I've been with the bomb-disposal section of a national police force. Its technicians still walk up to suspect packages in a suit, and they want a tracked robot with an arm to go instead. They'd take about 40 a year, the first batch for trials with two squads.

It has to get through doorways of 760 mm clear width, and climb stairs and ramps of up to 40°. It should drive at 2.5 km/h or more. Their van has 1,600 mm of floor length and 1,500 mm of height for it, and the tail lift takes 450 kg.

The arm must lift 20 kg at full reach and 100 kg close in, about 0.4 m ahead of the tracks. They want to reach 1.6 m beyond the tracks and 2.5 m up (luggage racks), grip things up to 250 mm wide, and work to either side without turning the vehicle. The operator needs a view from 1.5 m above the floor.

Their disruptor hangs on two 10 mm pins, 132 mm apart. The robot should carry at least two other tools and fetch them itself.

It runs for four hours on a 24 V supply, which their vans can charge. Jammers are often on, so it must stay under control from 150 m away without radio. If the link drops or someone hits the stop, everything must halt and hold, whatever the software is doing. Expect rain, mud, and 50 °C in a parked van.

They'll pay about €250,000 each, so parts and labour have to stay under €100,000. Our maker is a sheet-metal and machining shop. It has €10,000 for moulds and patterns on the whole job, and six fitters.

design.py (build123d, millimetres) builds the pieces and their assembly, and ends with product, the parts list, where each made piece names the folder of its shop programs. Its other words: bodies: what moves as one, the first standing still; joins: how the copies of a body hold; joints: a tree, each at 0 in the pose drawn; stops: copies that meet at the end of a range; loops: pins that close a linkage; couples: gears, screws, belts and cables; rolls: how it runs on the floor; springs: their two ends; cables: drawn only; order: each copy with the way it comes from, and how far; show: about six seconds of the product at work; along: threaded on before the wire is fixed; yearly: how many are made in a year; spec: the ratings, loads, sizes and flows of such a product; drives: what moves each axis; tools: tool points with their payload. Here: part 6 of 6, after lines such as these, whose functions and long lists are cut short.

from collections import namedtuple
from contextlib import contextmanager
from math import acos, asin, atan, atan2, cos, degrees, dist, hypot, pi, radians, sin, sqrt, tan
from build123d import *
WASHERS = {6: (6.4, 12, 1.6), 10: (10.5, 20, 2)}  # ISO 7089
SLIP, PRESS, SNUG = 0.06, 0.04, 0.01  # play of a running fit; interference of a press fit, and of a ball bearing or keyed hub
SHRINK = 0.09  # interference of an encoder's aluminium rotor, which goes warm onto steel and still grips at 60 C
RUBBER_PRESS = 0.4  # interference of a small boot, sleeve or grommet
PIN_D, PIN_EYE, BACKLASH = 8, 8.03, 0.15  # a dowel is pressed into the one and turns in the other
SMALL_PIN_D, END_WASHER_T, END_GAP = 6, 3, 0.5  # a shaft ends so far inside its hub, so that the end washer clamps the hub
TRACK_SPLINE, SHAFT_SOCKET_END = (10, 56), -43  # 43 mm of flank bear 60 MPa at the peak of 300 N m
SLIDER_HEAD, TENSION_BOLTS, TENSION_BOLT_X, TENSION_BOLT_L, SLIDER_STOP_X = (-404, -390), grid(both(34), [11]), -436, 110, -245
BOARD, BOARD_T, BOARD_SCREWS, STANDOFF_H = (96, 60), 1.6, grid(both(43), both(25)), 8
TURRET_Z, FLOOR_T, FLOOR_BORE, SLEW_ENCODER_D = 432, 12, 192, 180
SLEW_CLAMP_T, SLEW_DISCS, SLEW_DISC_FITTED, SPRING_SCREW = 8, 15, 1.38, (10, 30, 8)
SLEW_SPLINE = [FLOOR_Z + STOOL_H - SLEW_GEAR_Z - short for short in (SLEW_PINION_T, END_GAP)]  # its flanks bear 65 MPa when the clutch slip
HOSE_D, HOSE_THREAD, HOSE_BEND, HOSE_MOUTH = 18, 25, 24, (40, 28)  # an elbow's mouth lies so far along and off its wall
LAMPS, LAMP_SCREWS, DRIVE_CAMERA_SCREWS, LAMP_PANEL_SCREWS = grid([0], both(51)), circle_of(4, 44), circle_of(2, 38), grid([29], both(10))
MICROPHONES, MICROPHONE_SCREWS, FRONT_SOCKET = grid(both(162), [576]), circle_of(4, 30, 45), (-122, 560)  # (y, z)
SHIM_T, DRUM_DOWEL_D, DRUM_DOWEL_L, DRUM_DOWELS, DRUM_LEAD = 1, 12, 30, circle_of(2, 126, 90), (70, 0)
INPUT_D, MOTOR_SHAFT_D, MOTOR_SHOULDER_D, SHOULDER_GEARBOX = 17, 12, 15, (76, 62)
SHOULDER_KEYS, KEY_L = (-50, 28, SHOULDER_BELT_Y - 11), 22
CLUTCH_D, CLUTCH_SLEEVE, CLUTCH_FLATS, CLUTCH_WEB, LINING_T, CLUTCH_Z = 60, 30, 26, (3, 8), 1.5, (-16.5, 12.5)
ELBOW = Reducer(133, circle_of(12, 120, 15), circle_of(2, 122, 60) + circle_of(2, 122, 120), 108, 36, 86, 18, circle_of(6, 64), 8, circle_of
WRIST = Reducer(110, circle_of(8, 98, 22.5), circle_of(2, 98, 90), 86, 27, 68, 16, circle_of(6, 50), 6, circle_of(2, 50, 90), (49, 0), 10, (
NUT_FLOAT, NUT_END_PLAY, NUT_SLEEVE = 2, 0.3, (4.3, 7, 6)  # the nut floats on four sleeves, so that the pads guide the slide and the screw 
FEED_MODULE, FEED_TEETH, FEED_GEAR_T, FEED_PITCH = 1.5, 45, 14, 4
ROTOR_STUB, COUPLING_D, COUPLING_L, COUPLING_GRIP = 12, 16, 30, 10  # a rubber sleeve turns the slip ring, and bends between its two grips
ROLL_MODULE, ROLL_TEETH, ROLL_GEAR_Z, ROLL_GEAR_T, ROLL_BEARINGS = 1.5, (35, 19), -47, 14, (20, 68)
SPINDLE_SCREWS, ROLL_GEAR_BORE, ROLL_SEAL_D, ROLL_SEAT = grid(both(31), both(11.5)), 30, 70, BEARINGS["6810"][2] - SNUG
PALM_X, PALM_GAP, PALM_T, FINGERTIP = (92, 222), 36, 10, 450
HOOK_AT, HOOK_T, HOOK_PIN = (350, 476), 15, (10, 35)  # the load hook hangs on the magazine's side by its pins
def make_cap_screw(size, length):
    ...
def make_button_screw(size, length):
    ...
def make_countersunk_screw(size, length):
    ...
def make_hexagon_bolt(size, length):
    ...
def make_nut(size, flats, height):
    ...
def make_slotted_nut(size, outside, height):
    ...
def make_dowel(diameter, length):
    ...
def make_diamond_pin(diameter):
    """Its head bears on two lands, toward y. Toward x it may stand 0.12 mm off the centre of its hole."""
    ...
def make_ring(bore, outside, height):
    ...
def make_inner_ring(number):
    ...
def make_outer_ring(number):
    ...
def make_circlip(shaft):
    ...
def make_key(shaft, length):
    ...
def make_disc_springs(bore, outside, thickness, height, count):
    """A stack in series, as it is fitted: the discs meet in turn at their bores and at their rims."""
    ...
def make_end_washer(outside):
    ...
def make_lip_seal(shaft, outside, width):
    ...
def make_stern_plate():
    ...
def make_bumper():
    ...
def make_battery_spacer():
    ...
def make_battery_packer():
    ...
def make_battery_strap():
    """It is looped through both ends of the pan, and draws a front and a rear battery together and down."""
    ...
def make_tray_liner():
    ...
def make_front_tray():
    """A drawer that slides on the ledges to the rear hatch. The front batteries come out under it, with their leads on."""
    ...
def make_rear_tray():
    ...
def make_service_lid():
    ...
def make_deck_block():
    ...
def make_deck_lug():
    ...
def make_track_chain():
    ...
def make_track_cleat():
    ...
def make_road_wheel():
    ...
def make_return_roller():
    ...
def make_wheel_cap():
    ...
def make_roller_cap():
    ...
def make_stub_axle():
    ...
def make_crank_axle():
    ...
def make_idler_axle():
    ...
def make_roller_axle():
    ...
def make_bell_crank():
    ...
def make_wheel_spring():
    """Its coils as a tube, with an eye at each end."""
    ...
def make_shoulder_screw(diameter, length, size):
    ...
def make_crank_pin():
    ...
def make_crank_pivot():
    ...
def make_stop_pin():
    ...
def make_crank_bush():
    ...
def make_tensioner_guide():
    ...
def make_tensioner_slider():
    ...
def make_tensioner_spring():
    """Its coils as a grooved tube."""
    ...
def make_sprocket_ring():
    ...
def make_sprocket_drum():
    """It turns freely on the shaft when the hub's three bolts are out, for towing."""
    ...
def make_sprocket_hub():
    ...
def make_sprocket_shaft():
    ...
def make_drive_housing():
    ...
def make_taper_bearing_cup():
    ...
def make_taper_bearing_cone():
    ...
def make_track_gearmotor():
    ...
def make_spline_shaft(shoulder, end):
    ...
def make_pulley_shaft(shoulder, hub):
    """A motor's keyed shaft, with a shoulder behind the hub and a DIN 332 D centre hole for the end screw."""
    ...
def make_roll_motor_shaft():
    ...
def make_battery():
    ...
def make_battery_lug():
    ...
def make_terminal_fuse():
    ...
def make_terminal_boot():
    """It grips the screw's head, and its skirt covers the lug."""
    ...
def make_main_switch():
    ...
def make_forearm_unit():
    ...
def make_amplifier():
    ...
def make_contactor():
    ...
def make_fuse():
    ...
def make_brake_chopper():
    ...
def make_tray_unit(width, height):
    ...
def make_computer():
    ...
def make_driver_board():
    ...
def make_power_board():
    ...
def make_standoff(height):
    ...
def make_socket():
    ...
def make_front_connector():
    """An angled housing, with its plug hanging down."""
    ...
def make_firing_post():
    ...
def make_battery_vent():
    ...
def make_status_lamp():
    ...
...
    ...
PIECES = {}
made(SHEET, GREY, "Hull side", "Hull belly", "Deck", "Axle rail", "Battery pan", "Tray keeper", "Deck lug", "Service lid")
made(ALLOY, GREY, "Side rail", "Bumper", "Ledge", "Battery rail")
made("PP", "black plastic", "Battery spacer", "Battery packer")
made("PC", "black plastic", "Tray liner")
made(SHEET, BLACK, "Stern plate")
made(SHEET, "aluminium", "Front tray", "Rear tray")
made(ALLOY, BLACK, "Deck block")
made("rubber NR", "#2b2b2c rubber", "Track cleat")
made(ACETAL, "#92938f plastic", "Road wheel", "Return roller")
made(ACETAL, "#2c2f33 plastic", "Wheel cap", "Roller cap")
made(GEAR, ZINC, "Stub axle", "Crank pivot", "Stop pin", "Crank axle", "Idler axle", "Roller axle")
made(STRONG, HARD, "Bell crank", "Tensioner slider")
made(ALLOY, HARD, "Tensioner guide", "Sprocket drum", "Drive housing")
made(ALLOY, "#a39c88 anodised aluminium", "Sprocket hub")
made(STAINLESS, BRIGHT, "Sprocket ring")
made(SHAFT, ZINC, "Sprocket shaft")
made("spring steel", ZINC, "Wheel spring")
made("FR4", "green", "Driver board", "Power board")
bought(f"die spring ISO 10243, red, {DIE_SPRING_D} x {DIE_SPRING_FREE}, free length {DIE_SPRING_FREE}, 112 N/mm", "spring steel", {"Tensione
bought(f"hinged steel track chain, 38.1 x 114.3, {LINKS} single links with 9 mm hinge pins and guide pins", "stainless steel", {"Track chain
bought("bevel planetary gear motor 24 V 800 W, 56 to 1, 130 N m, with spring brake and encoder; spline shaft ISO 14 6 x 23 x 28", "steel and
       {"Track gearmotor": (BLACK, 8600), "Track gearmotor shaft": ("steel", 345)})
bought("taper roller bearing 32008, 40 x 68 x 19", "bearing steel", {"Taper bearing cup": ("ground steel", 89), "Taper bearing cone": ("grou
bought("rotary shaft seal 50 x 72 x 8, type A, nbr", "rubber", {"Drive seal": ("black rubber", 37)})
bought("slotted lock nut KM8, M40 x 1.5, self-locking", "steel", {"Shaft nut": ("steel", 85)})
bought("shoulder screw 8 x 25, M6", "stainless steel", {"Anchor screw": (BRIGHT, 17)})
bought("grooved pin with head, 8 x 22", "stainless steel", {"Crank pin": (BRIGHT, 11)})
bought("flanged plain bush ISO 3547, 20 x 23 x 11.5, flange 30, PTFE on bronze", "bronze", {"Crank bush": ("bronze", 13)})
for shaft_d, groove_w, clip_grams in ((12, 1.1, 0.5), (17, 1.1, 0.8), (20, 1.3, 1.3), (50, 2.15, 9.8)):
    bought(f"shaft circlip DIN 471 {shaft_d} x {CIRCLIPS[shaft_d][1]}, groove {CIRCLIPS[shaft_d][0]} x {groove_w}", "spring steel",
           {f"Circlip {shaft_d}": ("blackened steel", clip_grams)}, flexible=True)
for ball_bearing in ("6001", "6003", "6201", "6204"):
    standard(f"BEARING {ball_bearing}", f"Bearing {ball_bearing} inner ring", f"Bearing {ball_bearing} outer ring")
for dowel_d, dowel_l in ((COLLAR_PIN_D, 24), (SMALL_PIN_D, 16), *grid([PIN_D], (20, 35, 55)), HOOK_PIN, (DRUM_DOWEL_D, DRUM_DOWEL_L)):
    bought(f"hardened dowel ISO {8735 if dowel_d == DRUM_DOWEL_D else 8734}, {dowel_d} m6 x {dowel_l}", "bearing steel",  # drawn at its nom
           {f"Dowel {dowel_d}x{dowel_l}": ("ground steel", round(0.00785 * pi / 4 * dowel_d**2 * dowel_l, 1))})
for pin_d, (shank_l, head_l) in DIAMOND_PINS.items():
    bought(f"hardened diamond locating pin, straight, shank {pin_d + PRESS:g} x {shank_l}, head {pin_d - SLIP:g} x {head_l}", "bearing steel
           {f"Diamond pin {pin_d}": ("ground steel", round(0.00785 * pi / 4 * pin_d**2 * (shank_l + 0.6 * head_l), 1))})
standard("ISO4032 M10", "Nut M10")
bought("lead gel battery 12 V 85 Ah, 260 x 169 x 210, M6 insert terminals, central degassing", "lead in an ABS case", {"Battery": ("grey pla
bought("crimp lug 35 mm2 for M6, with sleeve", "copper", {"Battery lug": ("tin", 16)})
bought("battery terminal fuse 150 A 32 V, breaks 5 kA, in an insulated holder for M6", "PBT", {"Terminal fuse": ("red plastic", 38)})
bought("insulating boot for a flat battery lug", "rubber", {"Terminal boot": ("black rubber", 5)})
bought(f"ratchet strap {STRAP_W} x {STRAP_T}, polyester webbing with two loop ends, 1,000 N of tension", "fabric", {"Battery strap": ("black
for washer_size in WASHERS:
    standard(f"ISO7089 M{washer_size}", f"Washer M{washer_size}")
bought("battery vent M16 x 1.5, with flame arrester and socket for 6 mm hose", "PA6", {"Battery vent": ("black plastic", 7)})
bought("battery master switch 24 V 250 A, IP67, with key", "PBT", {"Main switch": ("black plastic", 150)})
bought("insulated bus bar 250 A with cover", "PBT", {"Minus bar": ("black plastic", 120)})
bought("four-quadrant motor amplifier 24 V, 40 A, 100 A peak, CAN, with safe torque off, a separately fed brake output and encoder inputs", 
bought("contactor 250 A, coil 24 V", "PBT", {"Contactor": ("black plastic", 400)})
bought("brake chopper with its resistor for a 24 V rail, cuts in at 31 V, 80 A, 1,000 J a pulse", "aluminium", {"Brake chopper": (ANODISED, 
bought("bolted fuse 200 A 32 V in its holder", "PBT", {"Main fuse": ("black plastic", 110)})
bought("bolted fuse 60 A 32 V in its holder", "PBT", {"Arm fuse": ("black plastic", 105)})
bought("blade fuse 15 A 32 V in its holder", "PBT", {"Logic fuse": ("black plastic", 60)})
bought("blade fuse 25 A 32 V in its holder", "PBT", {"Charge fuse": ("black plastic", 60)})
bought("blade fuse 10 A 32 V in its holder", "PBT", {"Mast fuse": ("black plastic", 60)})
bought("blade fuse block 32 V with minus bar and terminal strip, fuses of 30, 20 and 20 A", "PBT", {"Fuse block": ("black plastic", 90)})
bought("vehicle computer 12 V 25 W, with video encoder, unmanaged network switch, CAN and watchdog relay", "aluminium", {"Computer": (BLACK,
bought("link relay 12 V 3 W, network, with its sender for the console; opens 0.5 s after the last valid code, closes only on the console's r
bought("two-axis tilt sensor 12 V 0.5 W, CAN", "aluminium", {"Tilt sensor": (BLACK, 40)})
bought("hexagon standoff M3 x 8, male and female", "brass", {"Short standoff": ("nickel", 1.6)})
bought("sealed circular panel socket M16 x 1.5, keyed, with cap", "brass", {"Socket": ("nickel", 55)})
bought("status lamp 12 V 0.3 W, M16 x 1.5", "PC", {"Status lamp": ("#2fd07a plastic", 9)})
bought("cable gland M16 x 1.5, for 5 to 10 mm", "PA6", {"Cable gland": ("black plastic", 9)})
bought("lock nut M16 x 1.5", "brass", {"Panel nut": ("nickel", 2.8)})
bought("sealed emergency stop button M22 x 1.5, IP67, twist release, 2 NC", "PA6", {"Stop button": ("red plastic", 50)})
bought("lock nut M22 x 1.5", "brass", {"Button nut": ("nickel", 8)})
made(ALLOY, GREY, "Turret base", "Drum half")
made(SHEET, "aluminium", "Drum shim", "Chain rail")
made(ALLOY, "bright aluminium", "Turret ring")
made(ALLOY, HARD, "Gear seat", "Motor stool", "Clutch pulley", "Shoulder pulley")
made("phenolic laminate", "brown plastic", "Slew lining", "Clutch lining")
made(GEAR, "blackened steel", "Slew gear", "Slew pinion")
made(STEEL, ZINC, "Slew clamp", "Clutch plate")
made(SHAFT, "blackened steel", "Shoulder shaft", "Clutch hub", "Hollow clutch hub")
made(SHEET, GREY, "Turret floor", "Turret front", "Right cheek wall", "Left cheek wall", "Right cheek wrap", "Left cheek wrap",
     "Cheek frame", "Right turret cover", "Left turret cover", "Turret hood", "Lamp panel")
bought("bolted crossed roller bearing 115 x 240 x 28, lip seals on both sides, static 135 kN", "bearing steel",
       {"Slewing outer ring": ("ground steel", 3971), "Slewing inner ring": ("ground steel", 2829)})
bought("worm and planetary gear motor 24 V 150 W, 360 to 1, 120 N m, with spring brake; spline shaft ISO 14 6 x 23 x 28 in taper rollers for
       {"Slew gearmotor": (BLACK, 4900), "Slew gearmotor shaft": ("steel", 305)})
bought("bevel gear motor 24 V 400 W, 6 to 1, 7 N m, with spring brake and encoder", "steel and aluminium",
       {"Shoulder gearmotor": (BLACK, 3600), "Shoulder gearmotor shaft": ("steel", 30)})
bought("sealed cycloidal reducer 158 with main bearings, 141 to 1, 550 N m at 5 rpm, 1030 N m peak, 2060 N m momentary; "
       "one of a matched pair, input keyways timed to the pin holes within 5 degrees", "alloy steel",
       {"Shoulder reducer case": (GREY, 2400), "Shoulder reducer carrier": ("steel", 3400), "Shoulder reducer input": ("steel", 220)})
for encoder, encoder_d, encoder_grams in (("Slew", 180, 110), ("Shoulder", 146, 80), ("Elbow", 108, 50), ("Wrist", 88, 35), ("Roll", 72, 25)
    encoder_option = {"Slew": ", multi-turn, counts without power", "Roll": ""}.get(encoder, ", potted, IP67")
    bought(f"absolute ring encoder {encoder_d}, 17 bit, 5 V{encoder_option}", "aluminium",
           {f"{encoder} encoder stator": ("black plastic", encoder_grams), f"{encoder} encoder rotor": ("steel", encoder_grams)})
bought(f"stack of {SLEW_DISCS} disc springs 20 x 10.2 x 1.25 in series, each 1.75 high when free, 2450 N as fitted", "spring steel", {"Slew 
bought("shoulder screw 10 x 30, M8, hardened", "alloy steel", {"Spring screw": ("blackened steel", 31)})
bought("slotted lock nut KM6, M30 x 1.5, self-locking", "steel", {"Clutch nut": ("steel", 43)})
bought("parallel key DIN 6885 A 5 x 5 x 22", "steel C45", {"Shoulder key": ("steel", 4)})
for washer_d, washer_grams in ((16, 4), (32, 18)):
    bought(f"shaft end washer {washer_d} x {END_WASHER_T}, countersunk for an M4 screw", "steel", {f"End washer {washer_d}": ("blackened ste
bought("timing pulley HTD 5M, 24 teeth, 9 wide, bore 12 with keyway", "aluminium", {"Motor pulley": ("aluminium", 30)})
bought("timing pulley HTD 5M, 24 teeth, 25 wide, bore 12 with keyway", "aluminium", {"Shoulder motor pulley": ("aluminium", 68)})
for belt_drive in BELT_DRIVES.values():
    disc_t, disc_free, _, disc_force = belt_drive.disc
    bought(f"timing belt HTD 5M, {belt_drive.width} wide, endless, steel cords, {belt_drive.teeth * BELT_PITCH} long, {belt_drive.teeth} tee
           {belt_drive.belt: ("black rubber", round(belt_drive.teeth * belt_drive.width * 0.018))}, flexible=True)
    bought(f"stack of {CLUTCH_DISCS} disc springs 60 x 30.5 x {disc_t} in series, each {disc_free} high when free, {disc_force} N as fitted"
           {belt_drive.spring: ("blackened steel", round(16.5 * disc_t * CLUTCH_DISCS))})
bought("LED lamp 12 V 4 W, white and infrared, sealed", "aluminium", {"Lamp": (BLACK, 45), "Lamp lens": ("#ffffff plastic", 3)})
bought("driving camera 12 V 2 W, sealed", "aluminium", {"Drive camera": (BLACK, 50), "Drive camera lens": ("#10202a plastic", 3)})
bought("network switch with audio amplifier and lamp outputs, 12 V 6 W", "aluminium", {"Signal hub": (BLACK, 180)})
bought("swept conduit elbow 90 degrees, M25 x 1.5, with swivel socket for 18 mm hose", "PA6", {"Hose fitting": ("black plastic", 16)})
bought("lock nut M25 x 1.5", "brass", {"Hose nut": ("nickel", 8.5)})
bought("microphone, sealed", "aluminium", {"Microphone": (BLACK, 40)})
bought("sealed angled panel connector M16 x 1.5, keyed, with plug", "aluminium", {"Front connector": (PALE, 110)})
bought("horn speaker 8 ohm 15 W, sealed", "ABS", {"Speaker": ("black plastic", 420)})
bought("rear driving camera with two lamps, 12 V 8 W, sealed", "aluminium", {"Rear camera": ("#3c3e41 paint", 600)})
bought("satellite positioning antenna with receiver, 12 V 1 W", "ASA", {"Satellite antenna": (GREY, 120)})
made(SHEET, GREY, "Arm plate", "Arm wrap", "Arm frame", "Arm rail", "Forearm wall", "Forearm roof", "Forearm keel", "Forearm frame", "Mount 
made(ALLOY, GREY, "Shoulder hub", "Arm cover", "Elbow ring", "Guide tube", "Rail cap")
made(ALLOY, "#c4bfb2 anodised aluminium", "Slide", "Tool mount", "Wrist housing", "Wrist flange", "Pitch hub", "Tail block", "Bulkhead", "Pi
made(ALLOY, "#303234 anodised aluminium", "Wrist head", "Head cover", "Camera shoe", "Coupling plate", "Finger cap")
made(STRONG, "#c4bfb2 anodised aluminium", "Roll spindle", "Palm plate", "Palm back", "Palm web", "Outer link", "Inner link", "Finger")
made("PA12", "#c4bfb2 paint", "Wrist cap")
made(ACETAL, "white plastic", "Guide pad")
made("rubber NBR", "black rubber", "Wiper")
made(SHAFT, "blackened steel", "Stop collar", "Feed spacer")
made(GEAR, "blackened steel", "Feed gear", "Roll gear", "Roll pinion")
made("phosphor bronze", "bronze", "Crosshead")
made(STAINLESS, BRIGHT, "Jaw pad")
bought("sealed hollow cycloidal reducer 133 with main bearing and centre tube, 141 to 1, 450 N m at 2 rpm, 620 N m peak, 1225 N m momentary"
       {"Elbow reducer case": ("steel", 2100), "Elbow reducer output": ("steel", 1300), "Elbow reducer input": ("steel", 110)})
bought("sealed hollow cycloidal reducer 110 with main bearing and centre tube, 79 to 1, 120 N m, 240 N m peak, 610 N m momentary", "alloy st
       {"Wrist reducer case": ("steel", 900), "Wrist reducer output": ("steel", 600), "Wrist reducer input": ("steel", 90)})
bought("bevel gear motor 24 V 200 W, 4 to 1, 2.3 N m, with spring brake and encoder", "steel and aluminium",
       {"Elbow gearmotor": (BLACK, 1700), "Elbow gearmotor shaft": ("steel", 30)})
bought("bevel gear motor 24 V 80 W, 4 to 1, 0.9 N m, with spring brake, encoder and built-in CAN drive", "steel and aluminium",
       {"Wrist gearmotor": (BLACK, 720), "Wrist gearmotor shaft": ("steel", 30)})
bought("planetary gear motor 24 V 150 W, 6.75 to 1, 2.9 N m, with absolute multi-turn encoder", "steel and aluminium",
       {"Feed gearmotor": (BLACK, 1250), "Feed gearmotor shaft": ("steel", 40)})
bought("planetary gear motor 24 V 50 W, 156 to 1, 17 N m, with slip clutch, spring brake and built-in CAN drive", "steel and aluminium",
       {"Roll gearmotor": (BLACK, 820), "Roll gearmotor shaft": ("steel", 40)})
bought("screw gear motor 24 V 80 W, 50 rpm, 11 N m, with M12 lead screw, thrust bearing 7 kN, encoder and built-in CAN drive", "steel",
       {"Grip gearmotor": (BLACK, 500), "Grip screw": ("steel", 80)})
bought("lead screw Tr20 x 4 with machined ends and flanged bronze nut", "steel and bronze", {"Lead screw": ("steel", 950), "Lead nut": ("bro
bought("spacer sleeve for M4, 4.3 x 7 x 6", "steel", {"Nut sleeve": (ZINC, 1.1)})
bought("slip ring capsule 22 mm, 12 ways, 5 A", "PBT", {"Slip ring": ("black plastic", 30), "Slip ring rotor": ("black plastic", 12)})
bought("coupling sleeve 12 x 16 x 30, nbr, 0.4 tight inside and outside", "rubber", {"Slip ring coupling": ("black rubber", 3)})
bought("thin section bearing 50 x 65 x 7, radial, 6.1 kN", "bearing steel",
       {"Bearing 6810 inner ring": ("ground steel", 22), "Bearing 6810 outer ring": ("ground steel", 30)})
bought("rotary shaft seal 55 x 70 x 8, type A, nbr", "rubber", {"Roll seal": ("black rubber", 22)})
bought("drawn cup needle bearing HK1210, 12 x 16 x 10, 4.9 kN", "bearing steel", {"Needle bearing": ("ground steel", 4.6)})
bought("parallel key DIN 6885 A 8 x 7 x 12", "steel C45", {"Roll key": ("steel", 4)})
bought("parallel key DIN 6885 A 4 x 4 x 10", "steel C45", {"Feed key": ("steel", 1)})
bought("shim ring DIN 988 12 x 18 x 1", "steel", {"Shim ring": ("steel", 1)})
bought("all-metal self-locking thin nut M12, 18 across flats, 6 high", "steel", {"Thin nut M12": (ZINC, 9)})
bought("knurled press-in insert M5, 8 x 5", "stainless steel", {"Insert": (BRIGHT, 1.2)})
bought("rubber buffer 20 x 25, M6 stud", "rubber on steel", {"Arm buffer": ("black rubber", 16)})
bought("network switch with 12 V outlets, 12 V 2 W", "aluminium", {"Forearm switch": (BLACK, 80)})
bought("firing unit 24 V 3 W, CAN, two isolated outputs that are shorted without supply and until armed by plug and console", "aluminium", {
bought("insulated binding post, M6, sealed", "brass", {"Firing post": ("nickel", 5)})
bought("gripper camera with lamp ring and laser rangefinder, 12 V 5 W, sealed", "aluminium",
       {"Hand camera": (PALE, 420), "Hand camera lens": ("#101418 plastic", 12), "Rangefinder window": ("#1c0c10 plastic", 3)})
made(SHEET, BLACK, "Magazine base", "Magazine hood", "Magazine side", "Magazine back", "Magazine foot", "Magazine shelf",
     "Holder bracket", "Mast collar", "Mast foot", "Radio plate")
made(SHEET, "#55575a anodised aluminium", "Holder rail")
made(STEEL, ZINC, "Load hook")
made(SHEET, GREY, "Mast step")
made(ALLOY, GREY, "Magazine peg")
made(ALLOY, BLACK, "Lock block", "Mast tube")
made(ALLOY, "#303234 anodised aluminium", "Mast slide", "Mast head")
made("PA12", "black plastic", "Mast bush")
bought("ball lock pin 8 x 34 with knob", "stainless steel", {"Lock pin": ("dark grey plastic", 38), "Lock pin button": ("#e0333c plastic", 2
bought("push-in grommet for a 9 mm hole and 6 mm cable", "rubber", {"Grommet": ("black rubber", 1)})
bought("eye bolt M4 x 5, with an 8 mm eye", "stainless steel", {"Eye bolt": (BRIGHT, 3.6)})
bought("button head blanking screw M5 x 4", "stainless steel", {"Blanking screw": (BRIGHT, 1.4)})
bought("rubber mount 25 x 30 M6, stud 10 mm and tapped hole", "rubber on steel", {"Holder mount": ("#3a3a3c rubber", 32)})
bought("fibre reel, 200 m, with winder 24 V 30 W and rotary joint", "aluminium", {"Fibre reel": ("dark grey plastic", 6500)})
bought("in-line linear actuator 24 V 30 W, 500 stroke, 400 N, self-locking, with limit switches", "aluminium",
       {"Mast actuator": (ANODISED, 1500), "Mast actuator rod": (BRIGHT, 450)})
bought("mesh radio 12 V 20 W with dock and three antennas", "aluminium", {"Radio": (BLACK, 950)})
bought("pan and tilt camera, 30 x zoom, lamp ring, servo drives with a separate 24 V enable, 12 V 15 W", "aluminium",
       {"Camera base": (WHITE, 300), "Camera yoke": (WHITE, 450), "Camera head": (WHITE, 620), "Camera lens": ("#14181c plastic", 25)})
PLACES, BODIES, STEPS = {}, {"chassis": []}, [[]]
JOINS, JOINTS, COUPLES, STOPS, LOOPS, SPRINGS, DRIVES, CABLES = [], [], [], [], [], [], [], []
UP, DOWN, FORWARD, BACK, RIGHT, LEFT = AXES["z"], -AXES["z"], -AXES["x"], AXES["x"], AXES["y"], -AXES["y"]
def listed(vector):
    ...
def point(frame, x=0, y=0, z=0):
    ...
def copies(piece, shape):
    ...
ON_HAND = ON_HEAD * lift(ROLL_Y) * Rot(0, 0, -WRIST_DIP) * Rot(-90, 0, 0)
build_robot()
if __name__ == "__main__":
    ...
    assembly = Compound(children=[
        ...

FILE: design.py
        *copies("Deck lug", make_deck_lug()),  # Deck lug
        *copies("Bumper", make_bumper()),  # Bumper
        *copies("Mast step", make_mast_step()),  # Mast step
        *copies("Track gearmotor", make_track_gearmotor()),  # Track gearmotor
        *copies("Track gearmotor shaft", make_spline_shaft(*TRACK_SPLINE)),  # Track gearmotor shaft
        *copies("Drive housing", make_drive_housing()),  # Drive housing
        *copies("Taper bearing cup", make_taper_bearing_cup()),  # Taper bearing cup
        *copies("Taper bearing cone", make_taper_bearing_cone()),  # Taper bearing cone
        *copies("Drive seal", make_lip_seal(50, 72, 8)),  # Drive seal
        *copies("Sprocket shaft", make_sprocket_shaft()),  # Sprocket shaft
        *copies("Shaft nut", make_slotted_nut(40, 58, 9)),  # Shaft nut
        *copies("Sprocket drum", make_sprocket_drum()),  # Sprocket drum
        *copies("Sprocket ring", make_sprocket_ring()),  # Sprocket ring
        *copies("Sprocket hub", make_sprocket_hub()),  # Sprocket hub
        *copies("Washer M10", make_ring(*WASHERS[10])),  # Washer M10
        *copies("Tensioner slider", make_tensioner_slider()),  # Tensioner slider
        *copies("Idler axle", make_idler_axle()),  # Idler axle
        *copies("Nut M10", make_nut(10, 16, 8.4)),  # Nut M10
        *copies("Tensioner spring", make_tensioner_spring()),  # Tensioner spring
        *copies("Tensioner guide", make_tensioner_guide()),  # Tensioner guide
        *copies("Dowel 8x20", make_dowel(8, 20)),  # Dowel 8x20
        *copies("Dowel 6x16", make_dowel(6, 16)),  # Dowel 6x16
        *copies("Road wheel", make_road_wheel()),  # Road wheel
        *copies("Bearing 6204 outer ring", make_outer_ring("6204")),  # Bearing 6204 outer ring
        *copies("Bearing 6204 inner ring", make_inner_ring("6204")),  # Bearing 6204 inner ring
        *copies("Circlip 20", make_circlip(20)),  # Circlip 20
        *copies("Wheel cap", make_wheel_cap()),  # Wheel cap
        *copies("Stub axle", make_stub_axle()),  # Stub axle
        *copies("Crank pivot", make_crank_pivot()),  # Crank pivot
        *copies("Stop pin", make_stop_pin()),  # Stop pin
        *copies("Dowel 12x30", make_dowel(12, 30)),  # Dowel 12x30
        *copies("Diamond pin 6", make_diamond_pin(SMALL_PIN_D)),  # Diamond pin 6
        *copies("Diamond pin 8", make_diamond_pin(PIN_D)),  # Diamond pin 8
        *copies("Diamond pin 12", make_diamond_pin(DRUM_DOWEL_D)),  # Diamond pin 12
        *copies("Bell crank", make_bell_crank()),  # Bell crank
        *copies("Crank bush", make_crank_bush()),  # Crank bush
        *copies("Wheel spring", make_wheel_spring()),  # Wheel spring
        *copies("Crank pin", make_crank_pin()),  # Crank pin
        *copies("Crank axle", make_crank_axle()),  # Crank axle
        *copies("Anchor screw", make_shoulder_screw(8, 25, 6)),  # Anchor screw
        *copies("Roller axle", make_roller_axle()),  # Roller axle
        *copies("Return roller", make_return_roller()),  # Return roller
        *copies("Bearing 6001 outer ring", make_outer_ring("6001")),  # Bearing 6001 outer ring
        *copies("Bearing 6001 inner ring", make_inner_ring("6001")),  # Bearing 6001 inner ring
        *copies("Circlip 12", make_circlip(12)),  # Circlip 12
        *copies("Circlip 17", make_circlip(17)),  # Circlip 17
        *copies("Roller cap", make_roller_cap()),  # Roller cap
        *copies("Track chain", make_track_chain()),  # Track chain
        *copies("Track cleat", make_track_cleat()),  # Track cleat
        *copies("Socket", make_socket()),  # Socket
        *copies("Panel nut", make_nut(16, 19, 3)),  # Panel nut
        *copies("Status lamp", make_status_lamp()),  # Status lamp
        *copies("Cable gland", make_cable_gland()),  # Cable gland
        *copies("Stop button", make_stop_button()),  # Stop button
        *copies("Button nut", make_nut(22, 27, 4)),  # Button nut
        *copies("Stern plate", make_stern_plate()),  # Stern plate
        *copies("Battery vent", make_battery_vent()),  # Battery vent
        *copies("Main switch", make_main_switch()),  # Main switch
        *copies("Battery", make_battery()),  # Battery
        *copies("Washer M6", make_ring(*WASHERS[6])),  # Washer M6
        *copies("Terminal fuse", make_terminal_fuse()),  # Terminal fuse
        *copies("Battery lug", make_battery_lug()),  # Battery lug
        *copies("Terminal boot", make_terminal_boot()),  # Terminal boot
        *copies("Battery spacer", make_battery_spacer()),  # Battery spacer
        *copies("Battery packer", make_battery_packer()),  # Battery packer
        *copies("Battery strap", make_battery_strap()),  # Battery strap
        *copies("Tray liner", make_tray_liner()),  # Tray liner
        *copies("Front tray", make_front_tray()),  # Front tray
        *copies("Computer", make_computer()),  # Computer
        *copies("Link relay", make_tray_unit(34, 26)),  # Link relay
        *copies("Tilt sensor", make_tray_unit(24, 18)),  # Tilt sensor
        *copies("Short standoff", make_standoff(STANDOFF_H)),  # Short standoff
        *copies("Power board", make_power_board()),  # Power board
        *copies("Driver board", make_driver_board()),  # Driver board
        *copies("Rear tray", make_rear_tray()),  # Rear tray
        *copies("Contactor", make_contactor()),  # Contactor
        *copies("Brake chopper", make_brake_chopper()),  # Brake chopper
        *copies("Main fuse", make_fuse()),  # Main fuse
        *copies("Arm fuse", make_fuse()),  # Arm fuse
        *copies("Logic fuse", make_fuse()),  # Logic fuse
        *copies("Mast fuse", make_fuse()),  # Mast fuse
        *copies("Charge fuse", make_fuse()),  # Charge fuse
        *copies("Minus bar", make_fuse()),  # Minus bar
        *copies("Fuse block", make_fuse()),  # Fuse block
        *copies("Amplifier", make_amplifier()),  # Amplifier
        *copies("Service lid", make_service_lid()),  # Service lid
        *copies("Magazine peg", make_magazine_peg()),  # Magazine peg
        *copies("Deck block", make_deck_block()),  # Deck block
        *copies("Turret floor", make_turret_floor()),  # Turret floor
        *copies("Turret front", make_turret_front()),  # Turret front
        *copies("Lamp panel", make_lamp_panel()),  # Lamp panel
        *copies("Right cheek wall", make_right_cheek_wall()),  # Right cheek wall
        *copies("Right cheek wrap", make_right_cheek_wrap()),  # Right cheek wrap
        *copies("Cheek frame", make_cheek_frame()),  # Cheek frame
        *copies("Left cheek wall", make_left_cheek_wall()),  # Left cheek wall
        *copies("Left cheek wrap", make_left_cheek_wrap()),  # Left cheek wrap
        *copies("Slew encoder stator", make_ring(169.2, SLEW_ENCODER_D, FLOOR_T)),  # Slew encoder stator
        *copies("Turret ring", make_turret_ring()),  # Turret ring
        *copies("Slewing outer ring", make_slewing_outer_ring()),  # Slewing outer ring
        *copies("Slewing inner ring", make_slewing_inner_ring()),  # Slewing inner ring
        *copies("Turret base", make_turret_base()),  # Turret base
        *copies("Gear seat", make_gear_seat()),  # Gear seat
        *copies("Slew encoder rotor", make_ring(162, 168.6, FLOOR_T)),  # Slew encoder rotor
        *copies("Slew lining", make_slew_lining()),  # Slew lining
        *copies("Slew gear", make_slew_gear()),  # Slew gear
        *copies("Slew clamp", make_slew_clamp()),  # Slew clamp
        *copies("Slew disc spring", make_disc_springs(10.2, 20, 1.25, SLEW_DISC_FITTED, SLEW_DISCS)),  # Slew disc spring
        *copies("Spring screw", make_shoulder_screw(*SPRING_SCREW)),  # Spring screw
        *copies("Motor stool", make_motor_stool()),  # Motor stool
        *copies("Slew gearmotor", make_slew_gearmotor()),  # Slew gearmotor
        *copies("Slew gearmotor shaft", make_spline_shaft(*SLEW_SPLINE)),  # Slew gearmotor shaft
        *copies("Slew pinion", make_slew_pinion()),  # Slew pinion
        *copies("End washer 32", make_end_washer(32)),  # End washer 32
        *copies("Turret hood", make_turret_hood()),  # Turret hood
        *copies("Hose fitting", make_hose_fitting()),  # Hose fitting
        *copies("Hose nut", make_nut(HOSE_THREAD, 30, 3.5)),  # Hose nut
        *copies("Mast tube", make_mast_tube()),  # Mast tube
        *copies("Mast collar", make_mast_collar()),  # Mast collar
        *copies("Mast foot", make_mast_foot()),  # Mast foot
        *copies("Grommet", make_grommet()),  # Grommet
        *copies("Mast bush", make_mast_bush()),  # Mast bush
        *copies("Blanking screw", make_blanking_screw()),  # Blanking screw
        *copies("Mast actuator", make_mast_actuator()),  # Mast actuator
        *copies("Mast actuator rod", make_mast_actuator_rod()),  # Mast actuator rod
        *copies("Mast slide", make_mast_slide()),  # Mast slide
        *copies("Mast head", make_mast_head()),  # Mast head
        *copies("Radio plate", make_radio_plate()),  # Radio plate
        *copies("Radio", make_radio()),  # Radio
        *copies("Camera base", make_camera_base()),  # Camera base
        *copies("Camera yoke", make_camera_yoke()),  # Camera yoke
        *copies("Camera head", make_camera_head()),  # Camera head
        *copies("Camera lens", make_camera_lens()),  # Camera lens
        *copies("Magazine base", make_magazine_base()),  # Magazine base
        *copies("Lock block", make_lock_block()),  # Lock block
        *copies("Fibre reel", make_fibre_reel()),  # Fibre reel
        *copies("Magazine hood", make_magazine_hood()),  # Magazine hood
        *copies("Magazine side", make_magazine_side()),  # Magazine side
        *copies("Magazine foot", make_magazine_foot()),  # Magazine foot
        *copies("Eye bolt", make_eye_bolt()),  # Eye bolt
        *copies("Magazine back", make_magazine_back()),  # Magazine back
        *copies("Magazine shelf", make_magazine_shelf()),  # Magazine shelf
        *copies("Holder bracket", make_holder_bracket()),  # Holder bracket
        *copies("Holder mount", make_holder_mount()),  # Holder mount
        *copies("Holder rail", make_holder_rail()),  # Holder rail
        *copies("Lock pin", make_lock_pin()),  # Lock pin
        *copies("Lock pin button", make_lock_pin_button()),  # Lock pin button
        *copies("Load hook", make_load_hook()),  # Load hook
        *copies("Dowel 10x35", make_dowel(*HOOK_PIN)),  # Dowel 10x35
        *copies("Shoulder hub", make_shoulder_hub()),  # Shoulder hub
        *copies("Arm wrap", make_arm_wrap()),  # Arm wrap
        *copies("Arm plate", make_arm_plate()),  # Arm plate
        *copies("Arm frame", make_arm_frame()),  # Arm frame
        *copies("Shoulder reducer case", make_shoulder_reducer_case()),  # Shoulder reducer case
        *copies("Shoulder reducer carrier", make_shoulder_reducer_carrier()),  # Shoulder reducer carrier
        *copies("Shoulder reducer input", make_shoulder_reducer_input()),  # Shoulder reducer input
        *copies("Shoulder encoder rotor", make_ring(130 - SHRINK, 137, 9)),  # Shoulder encoder rotor
        *copies("Drum half", make_drum_half()),  # Drum half
        *copies("Drum shim", make_drum_shim()),  # Drum shim
        *copies("Shoulder encoder stator", make_ring(137.6, 146, 14)),  # Shoulder encoder stator
        *copies("Arm rail", make_arm_rail()),  # Arm rail
        *copies("Arm buffer", make_arm_buffer()),  # Arm buffer
        *copies("Rail cap", make_rail_cap()),  # Rail cap
        *copies("Elbow reducer case", make_reducer_case(ELBOW)),  # Elbow reducer case
        *copies("Elbow reducer output", make_reducer_output(ELBOW)),  # Elbow reducer output
        *copies("Elbow reducer input", make_reducer_input(ELBOW)),  # Elbow reducer input
        *copies("Elbow encoder stator", make_ring(ELBOW.output + 8.6, 108, 7)),  # Elbow encoder stator
        *copies("Elbow encoder rotor", make_ring(ELBOW.output - SHRINK, ELBOW.output + 8, 6)),  # Elbow encoder rotor
        *copies("Elbow gearmotor", make_angle_gearmotor(ELBOW)),  # Elbow gearmotor
        *copies("Elbow gearmotor shaft", make_pulley_shaft(1, pulley_width("Elbow"))),  # Elbow gearmotor shaft
        *copies("Clutch hub", make_clutch_hub()),  # Clutch hub
        *copies("Hollow clutch hub", make_hollow_clutch_hub()),  # Hollow clutch hub
        *copies("Clutch lining", make_clutch_lining()),  # Clutch lining
        *copies("Clutch pulley", make_clutch_pulley()),  # Clutch pulley
        *copies("Clutch plate", make_clutch_plate()),  # Clutch plate
        *copies("Clutch spring", make_clutch_spring("Shoulder")),  # Clutch spring
        *copies("Elbow clutch spring", make_clutch_spring("Elbow")),  # Elbow clutch spring
        *copies("Wrist clutch spring", make_clutch_spring("Wrist")),  # Wrist clutch spring
        *copies("Clutch nut", make_slotted_nut(CLUTCH_SLEEVE, 45, 7)),  # Clutch nut
        *copies("Motor pulley", make_motor_pulley("Elbow")),  # Motor pulley
        *copies("End washer 16", make_end_washer(16)),  # End washer 16
        *copies("Long belt", make_belt("Elbow")),  # Long belt
        *copies("Elbow ring", make_elbow_ring()),  # Elbow ring
        *copies("Arm cover", make_arm_cover()),  # Arm cover
        *copies("Forearm wall", make_forearm_wall()),  # Forearm wall
        *copies("Chain rail", make_chain_rail()),  # Chain rail
        *copies("Forearm roof", make_forearm_roof()),  # Forearm roof
        *copies("Forearm keel", make_forearm_keel()),  # Forearm keel
        *copies("Forearm frame", make_forearm_frame()),  # Forearm frame
        *copies("Mount pad", make_mount_pad()),  # Mount pad
        *copies("Guide tube", make_guide_tube()),  # Guide tube
        *copies("Tube band", make_tube_band()),  # Tube band
        *copies("Insert", make_insert()),  # Insert
        *copies("Guide pad", make_guide_pad()),  # Guide pad
        *copies("Wiper", make_wiper()),  # Wiper
        *copies("Bulkhead", make_bulkhead()),  # Bulkhead
        *copies("Bearing 6201 outer ring", make_outer_ring("6201")),  # Bearing 6201 outer ring
        *copies("Bearing 6201 inner ring", make_inner_ring("6201")),  # Bearing 6201 inner ring
        *copies("Feed gearmotor", make_feed_gearmotor()),  # Feed gearmotor
        *copies("Feed gearmotor shaft", make_pulley_shaft(9, FEED_GEAR_T)),  # Feed gearmotor shaft
        *copies("Feed gear", make_feed_gear()),  # Feed gear
        *copies("Forearm switch", make_forearm_unit()),  # Forearm switch
        *copies("Firing unit", make_forearm_unit()),  # Firing unit
        *copies("Firing post", make_firing_post()),  # Firing post
        *copies("Wrist head", make_wrist_head()),  # Wrist head
        *copies("Wrist reducer case", make_reducer_case(WRIST)),  # Wrist reducer case
        *copies("Wrist reducer output", make_reducer_output(WRIST)),  # Wrist reducer output
        *copies("Wrist reducer input", make_reducer_input(WRIST)),  # Wrist reducer input
        *copies("Wrist encoder stator", make_ring(WRIST.output + 8.6, 88, 7)),  # Wrist encoder stator
        *copies("Wrist encoder rotor", make_ring(WRIST.output - SHRINK, WRIST.output + 8, 6)),  # Wrist encoder rotor
        *copies("Wrist gearmotor", make_angle_gearmotor(WRIST)),  # Wrist gearmotor
        *copies("Wrist gearmotor shaft", make_pulley_shaft(1, pulley_width("Wrist"))),  # Wrist gearmotor shaft
        *copies("Short belt", make_belt("Wrist")),  # Short belt
        *copies("Head cover", make_head_cover()),  # Head cover
        *copies("Slide", make_slide()),  # Slide
        *copies("Tail block", make_tail_block()),  # Tail block
        *copies("Lead nut", make_lead_nut()),  # Lead nut
        *copies("Lead screw", make_lead_screw()),  # Lead screw
        *copies("Nut sleeve", make_ring(*NUT_SLEEVE)),  # Nut sleeve
        *copies("Stop collar", make_stop_collar()),  # Stop collar
        *copies("Feed spacer", make_feed_spacer()),  # Feed spacer
        *copies("Dowel 4x24", make_dowel(4, 24)),  # Dowel 4x24
        *copies("Pitch hub", make_pitch_hub()),  # Pitch hub
        *copies("Wrist housing", make_wrist_housing()),  # Wrist housing
        *copies("Bearing 6810 outer ring", make_outer_ring("6810")),  # Bearing 6810 outer ring
        *copies("Bearing 6810 inner ring", make_inner_ring("6810")),  # Bearing 6810 inner ring
        *copies("Roll seal", make_lip_seal(55, ROLL_SEAL_D, 8)),  # Roll seal
        *copies("Roll spindle", make_roll_spindle()),  # Roll spindle
        *copies("Roll key", make_key(ROLL_GEAR_BORE, ROLL_GEAR_T - 2)),  # Roll key
        *copies("Grip gearmotor", make_grip_gearmotor()),  # Grip gearmotor
        *copies("Grip screw", make_grip_screw()),  # Grip screw
        *copies("Palm back", make_palm_back()),  # Palm back
        *copies("Crosshead", make_crosshead()),  # Crosshead
        *copies("Dowel 8x35", make_dowel(8, 35)),  # Dowel 8x35
        *copies("Palm plate", make_palm_plate()),  # Palm plate
        *copies("Palm web", make_palm_web()),  # Palm web
        *copies("Finger", make_finger()),  # Finger
        *copies("Jaw pad", make_jaw_pad()),  # Jaw pad
        *copies("Coupling plate", make_coupling_plate()),  # Coupling plate
        *copies("Finger cap", make_finger_cap()),  # Finger cap
        *copies("Inner link", make_inner_link()),  # Inner link
        *copies("Outer link", make_outer_link()),  # Outer link
        *copies("Dowel 8x55", make_dowel(8, 55)),  # Dowel 8x55
        *copies("Hand camera", make_hand_camera()),  # Hand camera
        *copies("Hand camera lens", make_hand_camera_lens()),  # Hand camera lens
        *copies("Rangefinder window", make_rangefinder_window()),  # Rangefinder window
        *copies("Circlip 50", make_circlip(50)),  # Circlip 50
        *copies("Roll encoder stator", make_ring(65.6, 72, 11)),  # Roll encoder stator
        *copies("Roll encoder rotor", make_ring(50 - PRESS, 65, 7)),  # Roll encoder rotor
        *copies("Roll gear", make_roll_gear()),  # Roll gear
        *copies("Wrist flange", make_wrist_flange()),  # Wrist flange
        *copies("Slip ring", make_slip_ring()),  # Slip ring
        *copies("Slip ring rotor", make_slip_ring_rotor()),  # Slip ring rotor
        *copies("Slip ring coupling", make_ring(ROTOR_STUB - RUBBER_PRESS, COUPLING_D + RUBBER_PRESS, COUPLING_L)),  # Slip ring coupling
        *copies("Roll gearmotor", make_roll_gearmotor()),  # Roll gearmotor
        *copies("Roll gearmotor shaft", make_roll_motor_shaft()),  # Roll gearmotor shaft
        *copies("Roll pinion", make_roll_pinion()),  # Roll pinion
        *copies("Pinion bridge", make_pinion_bridge()),  # Pinion bridge
        *copies("Needle bearing", make_ring(MOTOR_SHAFT_D + PRESS, 16, 10)),  # Needle bearing
        *copies("Wrist cap", make_wrist_cap()),  # Wrist cap
        *copies("Shim ring", make_ring(12.1, 18, 1)),  # Shim ring
        *copies("Feed key", make_key(12, 10)),  # Feed key
        *copies("Thin nut M12", make_nut(12, 18, 6)),  # Thin nut M12
        *copies("Forearm cover", make_forearm_cover()),  # Forearm cover
        *copies("Tool mount", make_tool_mount()),  # Tool mount
        *copies("Camera shoe", make_camera_shoe()),  # Camera shoe
        *copies("Shoulder gearmotor", make_shoulder_gearmotor()),  # Shoulder gearmotor
        *copies("Shoulder gearmotor shaft", make_pulley_shaft(1, pulley_width("Shoulder"))),  # Shoulder gearmotor shaft
        *copies("Shoulder shaft", make_shoulder_shaft()),  # Shoulder shaft
        *copies("Shoulder key", make_key(INPUT_D, KEY_L)),  # Shoulder key
        *copies("Shoulder pulley", make_shoulder_pulley()),  # Shoulder pulley
        *copies("Shoulder motor pulley", make_motor_pulley("Shoulder")),  # Shoulder motor pulley
        *copies("Shoulder belt", make_belt("Shoulder")),  # Shoulder belt
        *copies("Bearing 6003 outer ring", make_outer_ring("6003")),  # Bearing 6003 outer ring
        *copies("Bearing 6003 inner ring", make_inner_ring("6003")),  # Bearing 6003 inner ring
        *copies("Drive camera", round_fitting(46, 5, 26, DRIVE_CAMERA_SCREWS, (28, 22))),  # Drive camera
        *copies("Drive camera lens", make_lens(26, 2)),  # Drive camera lens
        *copies("Lamp", round_fitting(54, 5, 30, LAMP_SCREWS, (28, 16))),  # Lamp
        *copies("Lamp lens", make_lens(30, 2)),  # Lamp lens
        *copies("Microphone", round_fitting(42, 10, 5, MICROPHONE_SCREWS, (15, 10))),  # Microphone
        *copies("Front connector", make_front_connector()),  # Front connector
        *copies("Rear camera", make_rear_camera()),  # Rear camera
        *copies("Satellite antenna", make_satellite_antenna()),  # Satellite antenna
        *copies("Signal hub", make_signal_hub()),  # Signal hub
        *copies("Right turret cover", make_right_turret_cover()),  # Right turret cover
        *copies("Speaker", make_speaker()),  # Speaker
        *copies("Left turret cover", make_left_turret_cover()),  # Left turret cover
        *copies("Button screw M3x16", make_button_screw(3, 16)),  # Button screw M3x16
        *copies("Button screw M3x8", make_button_screw(3, 8)),  # Button screw M3x8
        *copies("Button screw M4x10", make_button_screw(4, 10)),  # Button screw M4x10
        *copies("Button screw M4x16", make_button_screw(4, 16)),  # Button screw M4x16
        *copies("Button screw M4x6", make_button_screw(4, 6)),  # Button screw M4x6
        *copies("Button screw M4x8", make_button_screw(4, 8)),  # Button screw M4x8
        *copies("Button screw M5x12", make_button_screw(5, 12)),  # Button screw M5x12
        *copies("Button screw M5x20", make_button_screw(5, 20)),  # Button screw M5x20
        *copies("Button screw M5x8", make_button_screw(5, 8)),  # Button screw M5x8
        *copies("Button screw M8x16", make_button_screw(8, 16)),  # Button screw M8x16
        *copies("Cap screw M10x25", make_cap_screw(10, 25)),  # Cap screw M10x25
        *copies("Cap screw M3x10", make_cap_screw(3, 10)),  # Cap screw M3x10
        *copies("Cap screw M3x6", make_cap_screw(3, 6)),  # Cap screw M3x6

        *copies("Cap screw M4x12", make_cap_screw(4, 12)),  # Cap screw M4x12
        *copies("Cap screw M4x16", make_cap_screw(4, 16)),  # Cap screw M4x16
        *copies("Cap screw M4x20", make_cap_screw(4, 20)),  # Cap screw M4x20
        *copies("Cap screw M4x25", make_cap_screw(4, 25)),  # Cap screw M4x25
        *copies("Cap screw M4x30", make_cap_screw(4, 30)),  # Cap screw M4x30
        *copies("Cap screw M4x8", make_cap_screw(4, 8)),  # Cap screw M4x8
        *copies("Cap screw M5x10", make_cap_screw(5, 10)),  # Cap screw M5x10
        *copies("Cap screw M5x12", make_cap_screw(5, 12)),  # Cap screw M5x12
        *copies("Cap screw M5x16", make_cap_screw(5, 16)),  # Cap screw M5x16
        *copies("Cap screw M5x20", make_cap_screw(5, 20)),  # Cap screw M5x20
        *copies("Cap screw M5x25", make_cap_screw(5, 25)),  # Cap screw M5x25
        *copies("Cap screw M5x30", make_cap_screw(5, 30)),  # Cap screw M5x30
        *copies("Cap screw M5x35", make_cap_screw(5, 35)),  # Cap screw M5x35
        *copies("Cap screw M6x12", make_cap_screw(6, 12)),  # Cap screw M6x12
        *copies("Cap screw M6x16", make_cap_screw(6, 16)),  # Cap screw M6x16
        *copies("Cap screw M6x20", make_cap_screw(6, 20)),  # Cap screw M6x20
        *copies("Cap screw M6x25", make_cap_screw(6, 25)),  # Cap screw M6x25
        *copies("Cap screw M6x30", make_cap_screw(6, 30)),  # Cap screw M6x30
        *copies("Cap screw M6x55", make_cap_screw(6, 55)),  # Cap screw M6x55
        *copies("Cap screw M8x20", make_cap_screw(8, 20)),  # Cap screw M8x20
        *copies("Cap screw M8x30", make_cap_screw(8, 30)),  # Cap screw M8x30
        *copies("Cap screw M8x35", make_cap_screw(8, 35)),  # Cap screw M8x35
        *copies("Cap screw M8x50", make_cap_screw(8, 50)),  # Cap screw M8x50
        *copies("Countersunk screw M3x8", make_countersunk_screw(3, 8)),  # Countersunk screw M3x8
        *copies("Button screw M4x12", make_button_screw(4, 12)),  # Button screw M4x12
        *copies("Countersunk screw M4x16", make_countersunk_screw(4, 16)),  # Countersunk screw M4x16
        *copies("Countersunk screw M5x10", make_countersunk_screw(5, 10)),  # Countersunk screw M5x10
        *copies("Countersunk screw M5x12", make_countersunk_screw(5, 12)),  # Countersunk screw M5x12
        *copies("Countersunk screw M5x16", make_countersunk_screw(5, 16)),  # Countersunk screw M5x16
        *copies("Countersunk screw M5x20", make_countersunk_screw(5, 20)),  # Countersunk screw M5x20
        *copies("Countersunk screw M6x12", make_countersunk_screw(6, 12)),  # Countersunk screw M6x12
        *copies("Countersunk screw M6x16", make_countersunk_screw(6, 16)),  # Countersunk screw M6x16
        *copies("Countersunk screw M6x20", make_countersunk_screw(6, 20)),  # Countersunk screw M6x20
        *copies("Countersunk screw M8x25", make_countersunk_screw(8, 25)),  # Countersunk screw M8x25
        *copies("Hexagon bolt M10x110", make_hexagon_bolt(10, TENSION_BOLT_L)),  # Hexagon bolt M10x110
        *copies("Hexagon bolt M10x35", make_hexagon_bolt(10, 35)),  # Hexagon bolt M10x35
        *copies("Hexagon bolt M6x12", make_hexagon_bolt(6, 12)),  # Hexagon bolt M6x12
        *copies("Hexagon bolt M8x25", make_hexagon_bolt(8, 25)),  # Hexagon bolt M8x25
    ])

product = {
    "name": "Tracked bomb disposal robot",
    "yearly": 40,
    "pieces": PIECES,
    "bodies": BODIES,
    # Screws are set with medium thread locker; lids, covers and flanges are bedded in a non-setting sealant. Neither is drawn
    "joins": JOINS,
    "joints": JOINTS,
    "stops": STOPS,
    "loops": LOOPS,
    "couples": COUPLES,
    "springs": SPRINGS,
    "drives": DRIVES,
    # Battery rail: 24 V (28.8 on charge) from four 12 V 85 Ah batteries in two strings, each with 150 A on its plus terminal, through the main switch and 200 A.
    #   Only the charging socket, by 25 A, lies ahead of the switch.
    # Drive rail: behind the contactor, 250 A. It feeds the track amplifiers, the hull's driver board by 10 A, and by 60 A the turret's fuse block,
    #   which gives 30 A to the shoulder's amplifier, 20 A to the turret's driver board and, on 2 x 2.5 mm2, 20 A to the forearm's.
    #   With the contactor open, the brake chopper holds it at 31 V against what the motors give back (130 J from full speed); each driver board has a suppressor too.
    # Brake rail: 24 V, 3.8 A, by 5 A and the power board's relay. It runs beside the CAN pair, and is the only supply of all seven brakes, of the firing unit
    #   and of every drive's enable, also that of the cameras' servos. Its core for the mast's camera runs with that camera's 12 V, the one for the arm's from the forearm's switch.
    # Logic rails: 3 x 12 V 5 A from the power board, which hangs on the battery rail by 15 A. 1: computer, radio, link relay and tilt sensor, 49 W. 2: hub, lamps, driving cameras,
    #   speaker and antenna, 40 W. 3: mast, arm and hand cameras and forearm switch, 37 W. 5 V 1 A on each driver board, for its encoders.
    # Track motors (40 A, 100 A peak) with brakes and encoders: an amplifier each on the rear tray, by a 10 mm and a 6 mm cable.
    # Mast actuator and the reel's winder (2 A each, 5 A fuses): the hull's driver board, through the stern's lower gland and a socket.
    # Shoulder motor (20 A) with brake: the turret's amplifier, by the 9 mm cable through both cheeks.
    # Slew (8 A) and elbow (10 A, 14 peak) motors, 15 A fuses, with brakes; slew, shoulder and elbow encoders: the turret's driver board; the elbow's through the hose.
    # Feed motor (8 A, 14 peak, 15 A fuse) with encoder: the forearm's driver board. Its second channel, held on, is the wrist's 24 V, by 15 A.
    # Wrist (4 A), roll (3 A) and grip (4 A) motors have their drives built in, and their brakes and encoders plug into these. One five-core cable in the energy chain
    #   serves all three; it and the hand camera's go on through 11 of the slip ring's 12 ways.
    # Network: radio with mast camera, fibre reel, data socket and the turret's hub each have a cable to the computer. Driving cameras, microphones, speaker, lamps,
    #   antenna and the turret's sockets hang on the hub; arm and hand cameras on the forearm's switch, and that through elbow and hose on the hub.
    # Firing sockets, posts and their lamp: the firing unit, which needs the arming plug in the forearm's rear socket.
    # Stop button: in series with the link relay, the computer's watchdog relay and the coils of contactor and brake relay. Without any software it cuts drive rail and brake rail,
    #   so that every bridge shuts and every brake closes, whatever the motors feed back; the logic rails stay on.
    #   The watchdog relay closes only on the operator's reset, and opens when the link is lost or the batteries are low.
    #   The link relay hears the console's code through the computer's unmanaged switch, and opens by itself when the code stops.
    # Each cable is a bundle of cores that ends beside its plugs; plugs, ties and the slack for the joints' twist aren't drawn
    "cables": CABLES,
    # The sprockets roll on the tracks, which lie on the floor
    "rolls": {"along": listed(FORWARD), "wheels": [["left track", "Sprocket ring-2"], ["right track", "Sprocket ring-4"]], "driven_by": "left track"},
    "order": STEPS[0],
    "tools": [{"on": "Palm plate-1", "at": point(ON_HAND, FINGERTIP - 25), "payload_kg": 20}],
    "spec": {"grams": 384000, "volts": 24, "run_hours": 4, "size": [None, 685, None]},
    "show": [
        {"move": {"left track": 120, "right track": 120, "shoulder": 65, "elbow": 65, "wrist": 15, "grip": 16, "mast": 50, "mast camera pan": 20}, "seconds": 1.5},
        {"move": {"turret": 20, "shoulder": 140, "elbow": 105, "telescope": 265, "wrist": -10, "arm camera tilt": -10, "mast camera tilt": -25}, "seconds": 1.5},
        {"move": {"grip": 2}, "seconds": 0.6},
        {"move": {"turret": -60, "shoulder": 85, "elbow": 95, "telescope": -5, "wrist": 15, "wrist roll": 180, "mast camera pan": -40, "arm camera pan": -10}, "seconds": 1.6},
        {"move": {"left track": 0, "right track": 0, "turret": 0, "shoulder": 50, "elbow": 50, "wrist roll": 360, "mast camera pan": 0, "mast camera tilt": 0}, "seconds": 1.2},
    ],
}
